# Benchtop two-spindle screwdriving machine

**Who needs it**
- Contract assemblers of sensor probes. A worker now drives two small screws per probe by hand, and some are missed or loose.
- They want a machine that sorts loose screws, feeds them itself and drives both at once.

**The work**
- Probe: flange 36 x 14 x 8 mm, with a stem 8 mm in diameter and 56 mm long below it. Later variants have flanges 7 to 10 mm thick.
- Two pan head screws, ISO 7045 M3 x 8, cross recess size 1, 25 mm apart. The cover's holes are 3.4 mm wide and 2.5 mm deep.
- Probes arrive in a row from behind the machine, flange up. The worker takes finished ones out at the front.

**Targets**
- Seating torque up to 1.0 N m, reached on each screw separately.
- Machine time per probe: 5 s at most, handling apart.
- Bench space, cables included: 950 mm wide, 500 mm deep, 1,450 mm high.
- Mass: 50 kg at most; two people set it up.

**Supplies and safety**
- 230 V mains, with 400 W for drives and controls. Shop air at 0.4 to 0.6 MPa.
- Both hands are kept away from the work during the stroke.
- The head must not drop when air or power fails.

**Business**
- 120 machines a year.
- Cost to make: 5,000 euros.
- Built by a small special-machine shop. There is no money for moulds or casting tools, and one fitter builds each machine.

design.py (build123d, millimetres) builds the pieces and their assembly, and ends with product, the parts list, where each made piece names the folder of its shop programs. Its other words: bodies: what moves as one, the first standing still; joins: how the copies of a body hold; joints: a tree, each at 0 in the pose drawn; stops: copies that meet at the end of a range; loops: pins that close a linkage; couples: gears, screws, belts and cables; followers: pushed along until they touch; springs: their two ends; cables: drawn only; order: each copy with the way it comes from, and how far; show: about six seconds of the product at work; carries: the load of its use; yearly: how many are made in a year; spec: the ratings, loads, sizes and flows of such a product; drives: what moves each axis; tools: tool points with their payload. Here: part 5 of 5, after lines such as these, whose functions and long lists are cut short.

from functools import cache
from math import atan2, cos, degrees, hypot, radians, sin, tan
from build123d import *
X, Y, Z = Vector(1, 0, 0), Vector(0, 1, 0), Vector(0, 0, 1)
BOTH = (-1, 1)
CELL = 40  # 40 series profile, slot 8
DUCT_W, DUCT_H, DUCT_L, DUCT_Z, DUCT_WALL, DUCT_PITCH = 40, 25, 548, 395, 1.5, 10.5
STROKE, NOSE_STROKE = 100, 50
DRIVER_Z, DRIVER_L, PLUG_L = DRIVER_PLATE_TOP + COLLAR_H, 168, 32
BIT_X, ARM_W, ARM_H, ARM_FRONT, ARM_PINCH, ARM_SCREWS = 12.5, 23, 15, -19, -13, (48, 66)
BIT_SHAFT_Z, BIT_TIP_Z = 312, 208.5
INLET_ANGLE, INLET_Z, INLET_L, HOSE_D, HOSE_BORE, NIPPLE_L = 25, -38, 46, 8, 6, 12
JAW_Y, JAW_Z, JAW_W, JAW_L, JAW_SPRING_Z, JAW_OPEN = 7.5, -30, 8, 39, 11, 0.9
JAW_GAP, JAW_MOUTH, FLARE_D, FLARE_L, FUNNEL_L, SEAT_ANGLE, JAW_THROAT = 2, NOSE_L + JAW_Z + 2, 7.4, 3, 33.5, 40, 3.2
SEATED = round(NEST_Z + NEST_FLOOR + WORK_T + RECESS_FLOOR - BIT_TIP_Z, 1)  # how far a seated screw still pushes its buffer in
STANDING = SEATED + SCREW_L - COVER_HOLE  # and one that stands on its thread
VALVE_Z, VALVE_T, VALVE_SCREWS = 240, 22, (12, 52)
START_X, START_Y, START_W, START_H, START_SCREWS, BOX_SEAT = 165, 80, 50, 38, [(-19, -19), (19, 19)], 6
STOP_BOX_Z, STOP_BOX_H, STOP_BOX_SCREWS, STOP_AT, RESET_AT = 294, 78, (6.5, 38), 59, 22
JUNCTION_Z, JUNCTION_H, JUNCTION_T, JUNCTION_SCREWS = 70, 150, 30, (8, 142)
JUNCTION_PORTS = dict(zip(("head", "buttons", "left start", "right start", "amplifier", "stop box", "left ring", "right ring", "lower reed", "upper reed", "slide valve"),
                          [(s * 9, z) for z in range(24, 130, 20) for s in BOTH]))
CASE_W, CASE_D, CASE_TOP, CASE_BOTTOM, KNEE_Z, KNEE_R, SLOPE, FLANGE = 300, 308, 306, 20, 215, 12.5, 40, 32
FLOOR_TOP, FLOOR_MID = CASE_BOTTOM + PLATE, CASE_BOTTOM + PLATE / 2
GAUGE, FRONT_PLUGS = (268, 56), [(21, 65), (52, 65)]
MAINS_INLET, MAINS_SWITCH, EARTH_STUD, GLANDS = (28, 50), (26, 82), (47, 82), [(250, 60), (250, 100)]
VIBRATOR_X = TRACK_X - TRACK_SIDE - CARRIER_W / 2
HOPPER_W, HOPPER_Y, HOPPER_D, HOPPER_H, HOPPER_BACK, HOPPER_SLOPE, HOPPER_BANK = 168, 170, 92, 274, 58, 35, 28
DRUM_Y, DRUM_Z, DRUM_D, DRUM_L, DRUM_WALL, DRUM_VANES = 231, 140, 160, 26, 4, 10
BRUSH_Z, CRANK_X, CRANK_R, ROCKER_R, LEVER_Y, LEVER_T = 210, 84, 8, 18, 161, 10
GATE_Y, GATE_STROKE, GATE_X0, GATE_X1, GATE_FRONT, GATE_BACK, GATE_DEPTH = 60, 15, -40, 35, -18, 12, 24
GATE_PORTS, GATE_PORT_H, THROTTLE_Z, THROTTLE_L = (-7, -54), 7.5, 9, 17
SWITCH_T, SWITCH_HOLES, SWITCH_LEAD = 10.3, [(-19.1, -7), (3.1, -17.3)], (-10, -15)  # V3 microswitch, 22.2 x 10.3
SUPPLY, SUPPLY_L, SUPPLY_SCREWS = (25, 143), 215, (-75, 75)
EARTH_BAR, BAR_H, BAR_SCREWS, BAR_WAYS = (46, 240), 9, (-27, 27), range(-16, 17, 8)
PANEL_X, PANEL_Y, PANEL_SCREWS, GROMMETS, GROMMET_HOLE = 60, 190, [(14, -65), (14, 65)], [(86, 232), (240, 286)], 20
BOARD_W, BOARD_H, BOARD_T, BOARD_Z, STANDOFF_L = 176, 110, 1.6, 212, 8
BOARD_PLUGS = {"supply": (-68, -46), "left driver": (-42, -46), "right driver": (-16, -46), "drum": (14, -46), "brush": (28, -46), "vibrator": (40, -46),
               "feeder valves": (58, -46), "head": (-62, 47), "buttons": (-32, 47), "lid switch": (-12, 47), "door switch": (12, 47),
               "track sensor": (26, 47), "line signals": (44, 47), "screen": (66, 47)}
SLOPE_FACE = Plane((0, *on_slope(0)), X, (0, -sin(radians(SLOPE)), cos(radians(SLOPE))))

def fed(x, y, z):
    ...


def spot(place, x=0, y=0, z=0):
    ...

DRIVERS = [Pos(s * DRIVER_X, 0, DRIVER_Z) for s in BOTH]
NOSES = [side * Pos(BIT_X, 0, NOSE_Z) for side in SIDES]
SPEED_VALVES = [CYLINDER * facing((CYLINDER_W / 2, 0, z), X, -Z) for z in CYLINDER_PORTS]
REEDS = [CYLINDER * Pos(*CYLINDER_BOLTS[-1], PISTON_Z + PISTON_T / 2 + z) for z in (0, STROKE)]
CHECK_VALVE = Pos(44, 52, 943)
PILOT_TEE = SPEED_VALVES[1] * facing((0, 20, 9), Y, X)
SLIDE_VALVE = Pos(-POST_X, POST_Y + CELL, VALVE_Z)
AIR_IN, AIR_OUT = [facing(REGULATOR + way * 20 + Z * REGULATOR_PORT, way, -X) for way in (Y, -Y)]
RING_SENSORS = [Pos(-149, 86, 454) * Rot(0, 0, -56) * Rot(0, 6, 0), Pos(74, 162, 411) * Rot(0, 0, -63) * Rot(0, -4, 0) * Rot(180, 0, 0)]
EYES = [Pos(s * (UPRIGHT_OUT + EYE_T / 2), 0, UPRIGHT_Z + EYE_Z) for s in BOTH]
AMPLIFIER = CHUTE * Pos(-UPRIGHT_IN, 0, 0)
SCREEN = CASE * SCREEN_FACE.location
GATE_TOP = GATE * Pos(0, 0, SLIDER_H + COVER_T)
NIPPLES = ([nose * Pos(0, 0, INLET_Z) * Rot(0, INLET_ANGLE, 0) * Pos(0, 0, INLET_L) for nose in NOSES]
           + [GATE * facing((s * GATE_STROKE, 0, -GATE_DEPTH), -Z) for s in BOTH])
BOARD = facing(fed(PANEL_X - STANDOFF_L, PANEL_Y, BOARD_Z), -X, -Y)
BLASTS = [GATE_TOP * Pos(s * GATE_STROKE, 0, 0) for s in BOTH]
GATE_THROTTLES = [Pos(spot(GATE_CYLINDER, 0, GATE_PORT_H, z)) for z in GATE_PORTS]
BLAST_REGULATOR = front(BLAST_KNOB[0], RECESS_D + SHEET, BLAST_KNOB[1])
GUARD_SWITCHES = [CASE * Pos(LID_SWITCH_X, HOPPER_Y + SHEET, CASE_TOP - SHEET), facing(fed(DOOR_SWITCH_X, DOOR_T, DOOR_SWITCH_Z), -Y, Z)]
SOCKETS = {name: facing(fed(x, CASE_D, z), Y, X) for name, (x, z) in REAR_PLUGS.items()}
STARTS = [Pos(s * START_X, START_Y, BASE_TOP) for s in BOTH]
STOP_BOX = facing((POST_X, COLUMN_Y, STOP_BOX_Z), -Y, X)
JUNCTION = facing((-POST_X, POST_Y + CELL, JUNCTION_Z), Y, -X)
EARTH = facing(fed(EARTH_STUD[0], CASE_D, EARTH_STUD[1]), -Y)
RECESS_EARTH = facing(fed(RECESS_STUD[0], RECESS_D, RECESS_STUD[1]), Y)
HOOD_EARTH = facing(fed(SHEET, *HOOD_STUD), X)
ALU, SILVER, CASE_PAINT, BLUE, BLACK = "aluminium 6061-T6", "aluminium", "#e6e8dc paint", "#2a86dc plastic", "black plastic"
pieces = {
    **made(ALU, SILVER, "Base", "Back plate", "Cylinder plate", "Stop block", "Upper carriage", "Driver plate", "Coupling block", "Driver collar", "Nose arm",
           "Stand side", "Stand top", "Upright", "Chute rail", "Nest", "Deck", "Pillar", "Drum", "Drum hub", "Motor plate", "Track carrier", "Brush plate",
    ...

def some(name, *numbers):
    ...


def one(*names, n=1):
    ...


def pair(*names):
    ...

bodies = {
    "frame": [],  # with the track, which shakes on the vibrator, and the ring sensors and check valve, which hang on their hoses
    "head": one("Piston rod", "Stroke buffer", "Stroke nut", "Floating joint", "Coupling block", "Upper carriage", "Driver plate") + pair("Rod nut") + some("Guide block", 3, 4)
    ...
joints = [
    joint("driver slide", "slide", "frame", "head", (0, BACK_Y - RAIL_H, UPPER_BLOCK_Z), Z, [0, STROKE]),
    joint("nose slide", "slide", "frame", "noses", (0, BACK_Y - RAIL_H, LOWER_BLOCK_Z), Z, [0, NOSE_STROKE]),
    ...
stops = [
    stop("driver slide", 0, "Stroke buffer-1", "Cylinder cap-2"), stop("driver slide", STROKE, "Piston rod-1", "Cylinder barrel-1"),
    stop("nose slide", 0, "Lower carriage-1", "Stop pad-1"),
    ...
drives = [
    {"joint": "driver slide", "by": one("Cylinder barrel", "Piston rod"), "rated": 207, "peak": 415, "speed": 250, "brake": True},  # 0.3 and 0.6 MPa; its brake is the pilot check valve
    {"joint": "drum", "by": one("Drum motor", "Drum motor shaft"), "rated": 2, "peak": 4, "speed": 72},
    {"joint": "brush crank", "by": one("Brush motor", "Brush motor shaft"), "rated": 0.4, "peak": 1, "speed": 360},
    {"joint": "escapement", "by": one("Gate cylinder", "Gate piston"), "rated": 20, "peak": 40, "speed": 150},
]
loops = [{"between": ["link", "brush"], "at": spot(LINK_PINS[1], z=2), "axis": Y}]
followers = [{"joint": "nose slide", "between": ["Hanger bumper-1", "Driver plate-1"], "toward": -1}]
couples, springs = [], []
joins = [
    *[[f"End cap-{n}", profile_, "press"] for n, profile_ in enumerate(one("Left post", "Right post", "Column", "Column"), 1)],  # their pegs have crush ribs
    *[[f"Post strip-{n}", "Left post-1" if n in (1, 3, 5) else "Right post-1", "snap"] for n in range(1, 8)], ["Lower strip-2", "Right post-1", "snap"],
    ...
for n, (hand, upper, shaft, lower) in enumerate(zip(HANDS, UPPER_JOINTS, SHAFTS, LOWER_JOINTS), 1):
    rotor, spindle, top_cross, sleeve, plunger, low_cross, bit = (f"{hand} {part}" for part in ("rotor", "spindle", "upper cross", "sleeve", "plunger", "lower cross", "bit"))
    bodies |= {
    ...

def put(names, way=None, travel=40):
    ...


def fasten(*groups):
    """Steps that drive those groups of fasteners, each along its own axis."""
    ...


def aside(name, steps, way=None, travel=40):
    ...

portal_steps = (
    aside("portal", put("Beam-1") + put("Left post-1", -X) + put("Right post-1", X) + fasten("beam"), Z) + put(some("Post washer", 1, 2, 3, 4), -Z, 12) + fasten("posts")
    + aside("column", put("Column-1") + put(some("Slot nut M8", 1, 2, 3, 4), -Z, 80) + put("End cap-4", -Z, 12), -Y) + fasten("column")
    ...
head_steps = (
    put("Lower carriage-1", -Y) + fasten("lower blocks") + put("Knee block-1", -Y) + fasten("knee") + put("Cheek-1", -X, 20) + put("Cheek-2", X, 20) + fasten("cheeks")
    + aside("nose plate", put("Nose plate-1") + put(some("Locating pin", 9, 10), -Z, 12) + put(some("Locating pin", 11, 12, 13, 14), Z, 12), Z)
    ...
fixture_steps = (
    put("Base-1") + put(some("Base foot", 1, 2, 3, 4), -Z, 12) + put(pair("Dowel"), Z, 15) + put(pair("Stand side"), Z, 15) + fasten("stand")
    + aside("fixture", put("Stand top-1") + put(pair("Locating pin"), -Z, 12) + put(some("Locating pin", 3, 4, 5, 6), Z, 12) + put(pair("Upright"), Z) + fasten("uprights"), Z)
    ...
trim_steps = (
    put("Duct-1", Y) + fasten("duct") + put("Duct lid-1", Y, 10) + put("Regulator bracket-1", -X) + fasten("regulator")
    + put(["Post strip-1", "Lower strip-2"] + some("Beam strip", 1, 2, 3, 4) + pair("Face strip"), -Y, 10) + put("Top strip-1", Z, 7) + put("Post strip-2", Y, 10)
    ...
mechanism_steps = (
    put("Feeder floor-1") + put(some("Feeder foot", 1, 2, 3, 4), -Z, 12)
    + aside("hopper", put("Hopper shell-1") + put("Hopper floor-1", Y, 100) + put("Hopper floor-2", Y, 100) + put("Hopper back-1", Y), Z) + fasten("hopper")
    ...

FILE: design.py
case_steps = (
    aside("controller", put("Board panel-1") + put(some("Standoff", *range(1, 7)), X, 12) + put(pair("Grommet"), X, 12) + put("Controller board-1", -X)
          + fasten("board"), -X, 90) + fasten("board panel") + put("Earth bar-1", Z) + fasten("earth bar")
    + put("Power supply-1", -X) + fasten("supply")
    + aside("rear", put("Rear panel-1") + put(some("Clinch nut", 5, 6), X, 5) + put(some("Clinch nut", 7, 8), -X, 5) + put(one("Earth stud", "Mains inlet", "Mains switch"), Y)
            + put(pair("Gland", "Motor plug", "Signal plug"), Y) + put(pair("Gland nut") + some("Plug nut", 3, 4, 5, 6) + one("Earth nut"), -Y, 15), Y) + fasten("rear panel")
    + aside("hood", put("Hood-1") + put("Ledge-1", -Z, 10) + put("Ledge packing-1", Y, 10) + put("Ledge-2", Y, 10) + put("Hood stiffener-1", -Z)
            + put("Earth stud-3", -X, 15) + put("Earth nut-3", X, 15) + put(some("Clinch nut", 1, 2), X, 5) + put(some("Clinch nut", 3, 4), -X, 5)
            + put(pair("Front plug"), -Y, 15) + put(pair("Plug nut"), Y, 15)
            + aside("lid", put("Lid-1") + put(pair("Fixed leaf", "Moving leaf"), Z) + fasten("lid"), Z)
            + aside("door", put("Door-1") + put(some("Fixed leaf", 3, 4) + some("Moving leaf", 3, 4), Z) + put("Latch keeper-1", -Y) + fasten("door", "keeper")
                    + put(one("Screen case", "Screen foil", "Screen glass"), SLOPE_FACE.z_dir), SLOPE_FACE.z_dir, 60)
            + put(pair("Handle lug") + one("Handle bail", "Handle grip"), Z) + put(one("Latch base", "Latch lever"), -Y) + fasten("hood top", "latch"), -Y, 320)
    + fasten("hood") + put("Side panel-1", -X, 10) + put("Side panel-2", X, 10) + fasten("side panels"))
order = (fixture_steps + portal_steps + head_steps + trim_steps + aside("feeder", mechanism_steps + case_steps, -X)
         + put(pair("Ring sensor"), Z) + put("Check valve-1", X))


# ---------------------------------------------------------------- cables and hoses

def cable(d, finish, *points):
    """Points lie on the frame, or are (body, point); the cable runs smoothly through them."""
    on = [p if isinstance(p, tuple) and isinstance(p[0], str) else ("frame", p) for p in points]
    at = [Vector(p) for _, p in on]
    legs = [(b - a).normalized() for a, b in zip(at, at[1:])]
    ways = [(a + b).normalized() for a, b in zip(legs[:1] + legs, legs + legs[-1:])]
    for k, leg in enumerate(legs):  # straight out of its sockets, through the glands and along walls
        if k in (0, len(legs) - 1) or max(map(abs, leg)) > 0.9999:
            ways[k] = ways[k + 1] = leg
    return {"d": d, "finish": finish, "through": [[body, p, way] for (body, _), p, way in zip(on, at, ways)]}


def plug(name, pin=0):
    """A lead's first two points: on its keyed plug on the board, and clear of it."""
    x, y = BOARD_PLUGS[name]
    return [spot(BOARD, x + pin, y, z) for z in (BOARD_T + 1, 14)]


def in_case(*points):
    return [fed(*p) for p in points]


def out_by(gland):
    x, z = GLANDS[gland]
    return in_case((x, CASE_D - 12, z), (x, CASE_D + 30, z))


def by_grommet(n, dy, dz):
    y, z = GROMMETS[n]
    return in_case(*[(PANEL_X + x, y + dy, z + dz) for x in (-12, 8)])


def to_socket(name):
    return [spot(SOCKETS[name], z=z) for z in (-20, -12)]


def from_socket(name):
    return [spot(SOCKETS[name], z=PLUG_L + z) for z in (-6, 8)]


def at_junction(name):
    return [spot(JUNCTION, *JUNCTION_PORTS[name], JUNCTION_T + z) for z in (-6, 8)]


def to_throttle(place):
    return [spot(place, 0, THROTTLE_L + y, THROTTLE_Z) for y in (6, -10)]


def to_switch(n):
    return [spot(GUARD_SWITCHES[n], SWITCH_LEAD[0], y, SWITCH_LEAD[1]) for y in (-8, 0)]


def up_duct(x, y):
    return [(x, y + 45, DUCT_Z - 32), (x, y, DUCT_Z + 5), (x, y, DUCT_Z + 40), (x, y, DUCT_Z + DUCT_L - 30), (x, y, DUCT_Z + DUCT_L + 3)]


def to_driver(n):
    return [("head", spot(DRIVERS[n], z=DRIVER_L + PLUG_L + z)) for z in (12, -6)]


def at_tee(*along):
    return [spot(PILOT_TEE, x, 0, 8) for x in along]


def to_nose(n):
    return [("noses", spot(NIPPLES[n], z=z)) for z in (NIPPLE_L + 6, 2)]


def from_port(n):
    return [spot(NIPPLES[2 + n], z=z) for z in (2, NIPPLE_L + 6)]


def by_ring(n):
    return [spot(RING_SENSORS[n], x) for x in (-11, 0, 11)]


def to_ring(n):
    return [spot(RING_SENSORS[n], z=z) for z in (-54, -42)]


def terminal(z):
    return in_case(*[(SUPPLY[0] + 9, SUPPLY[1] + SUPPLY_L / 2 + y, z) for y in (2, -15)])


def inlet(dx, dz):
    return in_case(*[(MAINS_INLET[0] + dx, CASE_D - y, MAINS_INLET[1] + dz) for y in (32, 36)])


def rocker(dx):
    return in_case(*[(MAINS_SWITCH[0] + dx, CASE_D - y, MAINS_SWITCH[1]) for y in (17, 26)])


def earth_way(n):
    return in_case(*[(EARTH_BAR[0], EARTH_BAR[1] + BAR_WAYS[n], FLOOR_TOP + BAR_H + z) for z in (3, 10)])


def to_stud(stud):
    return [spot(stud, z=z) for z in (20, 12)]


# Air:    shut-off valve, filter regulator (0.3 MPa), feeder manifold, slide valve, cylinder. The escapement has two meter-out throttles; the two blasts
#         have their own regulator (0.1 MPa) and a throttle each. Without current the slide valve lifts the head off the work; without air the check
#         valve in the lower line holds it, and pressure in the upper line opens that valve.
# Earth:  from the inlet to the earth bar on the floor, and from there one lead a terminal to supply, rear panel, hood and recess, under serrated nuts.
#         The side panels and the board panel are left bare where they bear on the floor. Door and lid carry no mains part.
# Rails:  230 V, 2.1 A from the inlet (fuse T4A) through the rocker switch to the power supply, all behind the board panel.
#         24 V, 16.7 A from the power supply to J1; through F1 (1 A) to screen, sensors, relay coils and the 5 V, 1 A converter U1 for the logic.
#         24 V drive rail, 15.3 A at most, through relay K2 (16 A): F2 and F3 (T4A) for the screwdrivers; F4 (T2A) and a contact of K1 for all other loads.
# Stop:   the stop button's NC contact (J2) feeds the coils of K1 and K2. K1 holds itself, and only the reset button pulls it in again.
#         The controller reads the drive rail, and clears all its outputs when that drops.
# Start:  one contact of each start button (J2) lies in series with the slide valve's coil, so that the head is down only while both are held.
#         The controller reads their second contacts, and asks for both within 0.5 s and for their release between cycles.
# Guards: the lid's and the door's switches (J3, J4) lie in series with the supply of drum and brush.
# Loads:  screwdrivers, 2 A running and 6.9 A at 1.2 N m: half bridges Q1, Q2 and Q5, Q6 with shunts, at J5, J6 (10 A). They slow to 300 rpm for the
#         last two turns, and short the motor when its clutch switch trips. Drum: bridge U2 at J7, limited to 0.35 A, which backs it off at each start.
#         Brush 0.17 A: Q9 at J8; vibrator 0.4 A: Q10 at J9; slide valve 0.13 A: Q11 at J10; three feeder valves, 0.1 A each: Q12 to Q14 at J11.
# Inputs: reed switches, ring sensors and light barrier through the junction box at J10; gate sensor at J12; the front plugs, for a line's signals,
#         at J13; screen at J14 (U4).
LEAD, HOSE, TUBE, RED, NEUTRAL, LIVE, GROUND = "black rubber", "#e4e6e2 plastic", "white plastic", "red plastic", "blue plastic", "#6b4226 plastic", "#7fb030 plastic"
cables = [
    # feed hoses, bent no tighter than a radius of 50, so that they stay round enough for a screw's head
    cable(HOSE_D, HOSE, *from_port(0), *in_case((175, 53, 88), (198, 34, 33), (243, 31, 9), (299, 50, 5), (336, 96, 9), (338, 175, 7), (307, 282, 44), (334, 325, 109)),
          (-202, 268, 199), (-210, 254, 284), (-215, 226, 353), (-205, 179, 437), (-189, 148, 457), *by_ring(0), (-108, 26, 441), ("noses", (-76, -6, 402)), *to_nose(0)),
    cable(HOSE_D, HOSE, *from_port(1), *in_case((205, 53, 80), (217, 57, 32), (241, 71, 9), (295, 105, 5), (325, 152, 8), (318, 241, 10), (314, 303, 44), (334, 335, 109)),
          (-217, 285, 198), (-192, 266, 276), (-151, 251, 325), (-101, 244, 350), (-3, 248, 389), (43, 215, 405), *by_ring(1), (107, 85, 414),
          ("noses", (100, 33, 393)), ("noses", (65, 2, 345)), *to_nose(1)),
    # air
    cable(8, HOSE, spot(AIR_OUT, z=6), spot(AIR_OUT, z=24), (-232, 62, 258), (-262, 100, 220), (-272, 260, 130), (-298, 326, 72), *out_by(0)[::-1],
          *in_case((283, 262, 62), (284, 190, 84), (272, 156, 84), (267, 152, 56), (267, 152, 38))),
    cable(8, HOSE, *in_case((237, 152, 38), (237, 152, 70), (250, 152, 104), (284, 172, 112), (284, 262, 104)), *out_by(1), (-290, 330, 150), (-205, 235, 255),
          spot(SLIDE_VALVE, -30, VALVE_T / 2, 33), spot(SLIDE_VALVE, -10, VALVE_T / 2, 33)),
    cable(6, TUBE, *[spot(SLIDE_VALVE, x, VALVE_T / 2, 42) for x in (10, 30)], (-50, 222, 322), *up_duct(-24, 166), (-4, 152, 1029), (2, 132, 1060), (18, 106, 1072), *at_tee(-17, -5)),
    cable(4, TUBE, *at_tee(7, 24), (40, 96, 975), *[spot(CHECK_VALVE, y=y) for y in (26, 10)]),
    cable(6, TUBE, *[spot(SLIDE_VALVE, x, VALVE_T / 2, 24) for x in (10, 30)], (-38, 224, 314), *up_duct(-16, 166), (3, 152, 1026), (14, 132, 1062), (40, 102, 1074), (56, 66, 1030),
          *[spot(CHECK_VALVE, z=z) for z in (32, 0, -32)], (50, 78, 876), (42, 106, 852), *[spot(SPEED_VALVES[0], 0, y, 9) for y in (30, 10)]),
    cable(4, TUBE, *in_case((266, 90, 37), (266, 80, 37), (268, 48, 56), (268, 36, 56))),
    *[cable(4, TUBE, *in_case((x, 88, 38), (x, 88, 52), *way), *[spot(BLAST_REGULATOR, port, y, -12) for y in (28, 10)])
      for x, port, way in ((267, -10, [(244, 86, 104), (180, 82, 122), (126, 84, 114)]), (237, 10, [(220, 86, 92), (180, 85, 106), (144, 84, 102)]))],
    *[cable(4, TUBE, *in_case((234, y, 65), (234, y, 100), *way), *to_throttle(blast))
      for blast, y, way in zip(BLASTS, (120, 102), ([(226, 126, 176), (192, 114, 193)], [(226, 112, 168), (212, 102, 190)]))],
    *[cable(4, TUBE, *in_case((x, 138, 65), (x, 138, 100), *way), *to_throttle(throttle))
      for throttle, x, way in zip(GATE_THROTTLES, (234, 245), ([(228, 134, 186), (184, 128, 206), (144, 112, 198)], [(238, 138, 194), (180, 136, 214), (104, 118, 202)]))],
    # mains
    cable(2, LIVE, *inlet(-7, 0), *in_case((21, 262, 62), (22, 266, 76)), *rocker(-4)[::-1]),
    cable(2, LIVE, *rocker(4), *terminal(66)),
    cable(2, NEUTRAL, *inlet(7, 0), *terminal(56)),
    cable(2, GROUND, *inlet(0, 8), *in_case((36, 264, 62), (44, 258, 59)), *earth_way(4)[::-1]),
    cable(2, GROUND, *earth_way(3), *in_case((46, 254, 68), (44, 263, 75), (36, 262, 77)), *terminal(76)),
    cable(2, GROUND, *earth_way(2), *in_case((49, 246, 74), (48, 264, 83)), *to_stud(EARTH)),
    cable(2, GROUND, *earth_way(1), *in_case((47, 240, 100), (46, 284, 150), (45, 286, 262), (42, 264, 283)), *to_stud(HOOD_EARTH)),
    cable(2, GROUND, *earth_way(0), *in_case((47, 200, 84), (48, 110, 120), (42, 84, 190), (38, 86, 218)), *by_grommet(0, 0, -5.5),
          *in_case((76, 92, 210), (74, 98, 120), (80, 103, 58)), *to_stud(RECESS_EARTH)),
    # 24 V inside the feeder; each black lead holds all the cores of its load
    *[cable(3.4, colour, *plug("supply", 3.6 * s), *in_case((24, 260 - 4 * s, 152), (24, 268 - 4 * s, 128 + 4 * s), (32, 264 - 2 * s, 113 + 5 * s)), *terminal(112 + 5 * s))
      for s, colour in zip(BOTH, (BLACK, RED))],
    cable(3.4, LEAD, *plug("drum"), *in_case((22, 184, 182), (12, 228, 256), (28, 243, 282)), *by_grommet(1, 3.5, -2),
          *in_case((84, 262, 270), (92, 290, 180), (140, 292, 60), (178, 291, 33), (193, 291, 35), (196, 291, 43), (196, 291, DRUM_Z - 92))),
    cable(3.4, LEAD, *plug("brush"), *in_case((22, 170, 184), (12, 216, 258), (28, 235, 282)), *by_grommet(1, -3.5, -2),
          *in_case((82, 242, 268), (84, 246, 226), (CRANK_X, 232, BRUSH_Z), (CRANK_X, HOPPER_Y + 54, BRUSH_Z))),
    cable(3, LEAD, *plug("lid switch"), *in_case((26, 212, 274), (32, 234, 290)), *by_grommet(1, 0, 4),
          *in_case((86, 218, 290), (94, 168, 290), (130, 156, 291), (226, 152, 290)), *to_switch(0)),
    cable(3.4, LEAD, *plug("vibrator"), *in_case((24, 138, 176), (28, 98, 222)), *by_grommet(0, 4.5, -2.5),
          *in_case((84, 104, 216), (86, 122, 140), (112, 122, 90), (146, 122, 84), (VIBRATOR_X - 16, 122, 84))),
    cable(4, LEAD, *plug("feeder valves"), *in_case((22, 118, 176), (26, 86, 220)), *by_grommet(0, -4.3, -2.5),
          *in_case((150, 92, 226), (236, 100, 206), (264, 116, 150), (266, 120, 112), (266, 120, FLOOR_TOP + 70))),
    cable(3, LEAD, *plug("track sensor"), *in_case((22, 150, 254), (24, 96, 234)), *by_grommet(0, 0, 0),
          *in_case((130, 80, 230), (176, 66, 226)), *[spot(GATE_TOP, z=z) for z in (26, 16.5)]),
    cable(3, LEAD, *plug("door switch"), *in_case((18, 162, 258), (20, 92, 238)), *by_grommet(0, -4.3, 2.8),
          *in_case((150, 84, 234), (226, 72, 216), (252, 44, 160), (252, 22, 139)), *to_switch(1)),
    *[cable(3, LEAD, *plug("line signals", 2.5 * s), *in_case((26, 142 - 3 * s, 246), (14 + 2 * s, 104 - 3 * s, 186), (22 + 8 * s, 40, 154), (31 + 10 * s, 28, 130),
                                                             (33 + 12 * s, 29, 82), (x, 17, z), (x, 12, z))) for s, (x, z) in zip(BOTH, FRONT_PLUGS)],
    # the screen's lead runs along the door's hinge in a hanging loop, which twists as the door opens
    cable(4, LEAD, *plug("screen"), *in_case((24, 112, 254), (28, 92, 240)), *by_grommet(0, 2.5, 4.3),
          *in_case((88, 98, 256), (102, 110, 286), (124, 114, 284), (136, 122, 244), (158, 128, 226), (180, 120, 236)), *[("door", spot(SCREEN, 0, 24, z)) for z in (-38, -26)]),
    # from the board to the rear sockets
    cable(5, LEAD, *plug("left driver"), *in_case((17, 246, 168), (18, 270, 173)), *to_socket("left driver")),
    cable(5, LEAD, *plug("right driver"), *in_case((20, 222, 178), (24, 264, 199)), *to_socket("right driver")),
    cable(5, LEAD, *plug("buttons"), *in_case((22, 236, 248), (24, 268, 232)), *to_socket("buttons")),
    cable(5, LEAD, *plug("head"), fed(24, 266, 258), *to_socket("head")),
    # four plugged cables from the feeder to the portal
    cable(6, LEAD, *from_socket("left driver"), (-510, 340, 140), (-250, 344, 110), (-60, 262, 270), *up_duct(-33, 163),
          (-58, 157, 989), (-142, 137, 1012), (-192, 110, 997), (-167, 80, 970), (-127, 42, 947), ("head", (-72, 12, 915)), *to_driver(0)),
    cable(6, LEAD, *from_socket("right driver"), (-510, 344, 160), (-246, 352, 116), (-24, 262, 270), *up_duct(-7, 163),
          (12, 152, 985), (38, 122, 1000), (76, 62, 973), (92, 8, 930), ("head", (48, 0, 898)), *to_driver(1)),
    *[cable(6, LEAD, *from_socket(name), (-506, 346 + k, 184 + 3 * k), (-300, 362 + k, 96), (-160 + 3 * k, 320 + k, 90), *at_junction(name)[::-1])
      for name, k in (("buttons", 0), ("head", 8))],
    # from the junction box
    cable(4, LEAD, *at_junction("left start"), (-126, 250, 96), (-156, 236, 54), (-165, 190, 44), *[spot(STARTS[0], 0, START_W / 2 + y, 14) for y in (14, 3)]),
    cable(4, LEAD, *at_junction("right start"), (-132, 256, 104), (-100, 240, 56), (-50, 226, 43), (110, 226, 43), (164, 186, 44), *[spot(STARTS[1], 0, START_W / 2 + y, 14) for y in (14, 3)]),
    cable(4, LEAD, *at_junction("stop box"), (-116, 250, 150), (-20, 236, 262), (120, 208, 290), (168, 184, 300), (182, 116, 314),
          *[spot(STOP_BOX, CELL / 2 + x, RESET_AT, 14) for x in (12, -16)]),
    *[cable(1.6, colour, *[spot(STOP_BOX, x, y, z) for x, y in ((15, RESET_AT), (15, STOP_AT - 20), (11, STOP_AT))]) for colour, z in ((RED, 15.5), (BLACK, 12.5))],
    cable(2.4, LEAD, *at_junction("slide valve"), (-124, 240, 210), (-129, 236, 318), *[spot(SLIDE_VALVE, 0, VALVE_T + y, 96) for y in (10, 0)]),
    *[cable(2.4, LEAD, *at_junction(name), *way) for name, way in (
        ("lower reed", [(-104, 246, 192), (-46, 244, 290), *up_duct(-24, 158), (-6, 142, 958), (24, 98, 944), *[spot(REEDS[0], 8.5, 4, z) for z in (24, 11)]]),
        ("upper reed", [(-116, 252, 190), (-36, 248, 290), *up_duct(-16, 158), (0, 140, 960), (22, 98, 953), *[spot(REEDS[1], 8.5, 4, z) for z in (-20, -11)]]),
        ("left ring", [(-140, 250, 176), (-200, 244, 286), (-207, 220, 352), (-199, 174, 416), (-176, 124, 398), (-160, 100, 388), *to_ring(0)]),
        ("right ring", [(-150, 252, 180), (-166, 260, 284), (-100, 238, 344), (-3, 242, 383), (44, 208, 420), (62, 184, 474), *to_ring(1)]),
        ("amplifier", [(-100, 252, 146), (-44, 256, 176), spot(AMPLIFIER, -6, 112, -25), spot(AMPLIFIER, -6, 92, -25)]))],
    cable(3, LEAD, spot(AMPLIFIER, -6, 14, -40), (-30, 122, 138), (-31, 80, 136), (-31, 42, 140), spot(EYES[0], 0, 26, -4)),
    cable(3, LEAD, spot(AMPLIFIER, -6, 24, -40), (-12, 142, 138), (24, 134, 136), (31, 90, 136), (31, 42, 140), spot(EYES[1], 0, 26, -4)),
]

product = {
    "name": "Two-spindle automatic screwdriving machine with blow feeder",
    "yearly": 120,
    "pieces": pieces, "bodies": bodies, "joins": joins, "joints": joints, "stops": stops, "loops": loops, "couples": couples,
    "followers": followers, "springs": springs, "drives": drives, "cables": cables, "order": order,
    "tools": [{"on": f"Bit-{n}", "at": (s * BIT_X, 0, BIT_TIP_Z), "payload_kg": 0.001} for n, s in enumerate(BOTH, 1)],  # each bit carries one screw
    "carries": [{"on": ["Nest-1"], "newtons": 140}],  # the thrust of both bits and 2 kg of work
    "show": [
        {"move": {"driver slide": STROKE, "drum": 70, "brush crank": 360}, "seconds": 1.4},
        {"move": {"escapement": GATE_STROKE, "drum": 110, "brush crank": 540}, "seconds": 0.7},
        {"move": {"escapement": 0, "drum": 150, "brush crank": 720}, "seconds": 0.7},
        {"move": {"driver slide": STROKE - NOSE_STROKE, "left spindle": 360, "right spindle": 360, "drum": 200, "brush crank": 1080}, "seconds": 1.2},
        {"move": {"driver slide": 0, "left buffer": STANDING, "right buffer": STANDING, "left spindle": 720, "right spindle": 720, "drum": 260, "brush crank": 1440}, "seconds": 1},
        {"move": {"left buffer": SEATED, "right buffer": SEATED, "left spindle": 1440, "right spindle": 1440, "drum": 324, "brush crank": 1800}, "seconds": 1.4},
    ],
    "spec": {
        "grams": 42000,
        "volts": 230, "watts": 400,
        "flows": [  # each blast behind its throttle, through the gate and through the nose; the hose lies between, and the jaws are open to the room
            *[{"of": "air", "bar": 0.1, "in": spot(blast, 0, THROTTLE_L - 2, THROTTLE_Z), "out": spot(nipple, z=NIPPLE_L - 1), "open": {"escapement": at}, "bore": 2}
              for blast, nipple, at in zip(BLASTS, NIPPLES[2:], (GATE_STROKE, 0))],
            *[{"of": "air", "bar": 0.1, "in": spot(nipple, z=NIPPLE_L - 1), "out": spot(nose, z=JAW_Z - FUNNEL_L + 4), "open": {"driver slide": STROKE - NOSE_STROKE}, "bore": 5.6}
              for nipple, nose in zip(NIPPLES, NOSES)],
        ],
    },
}
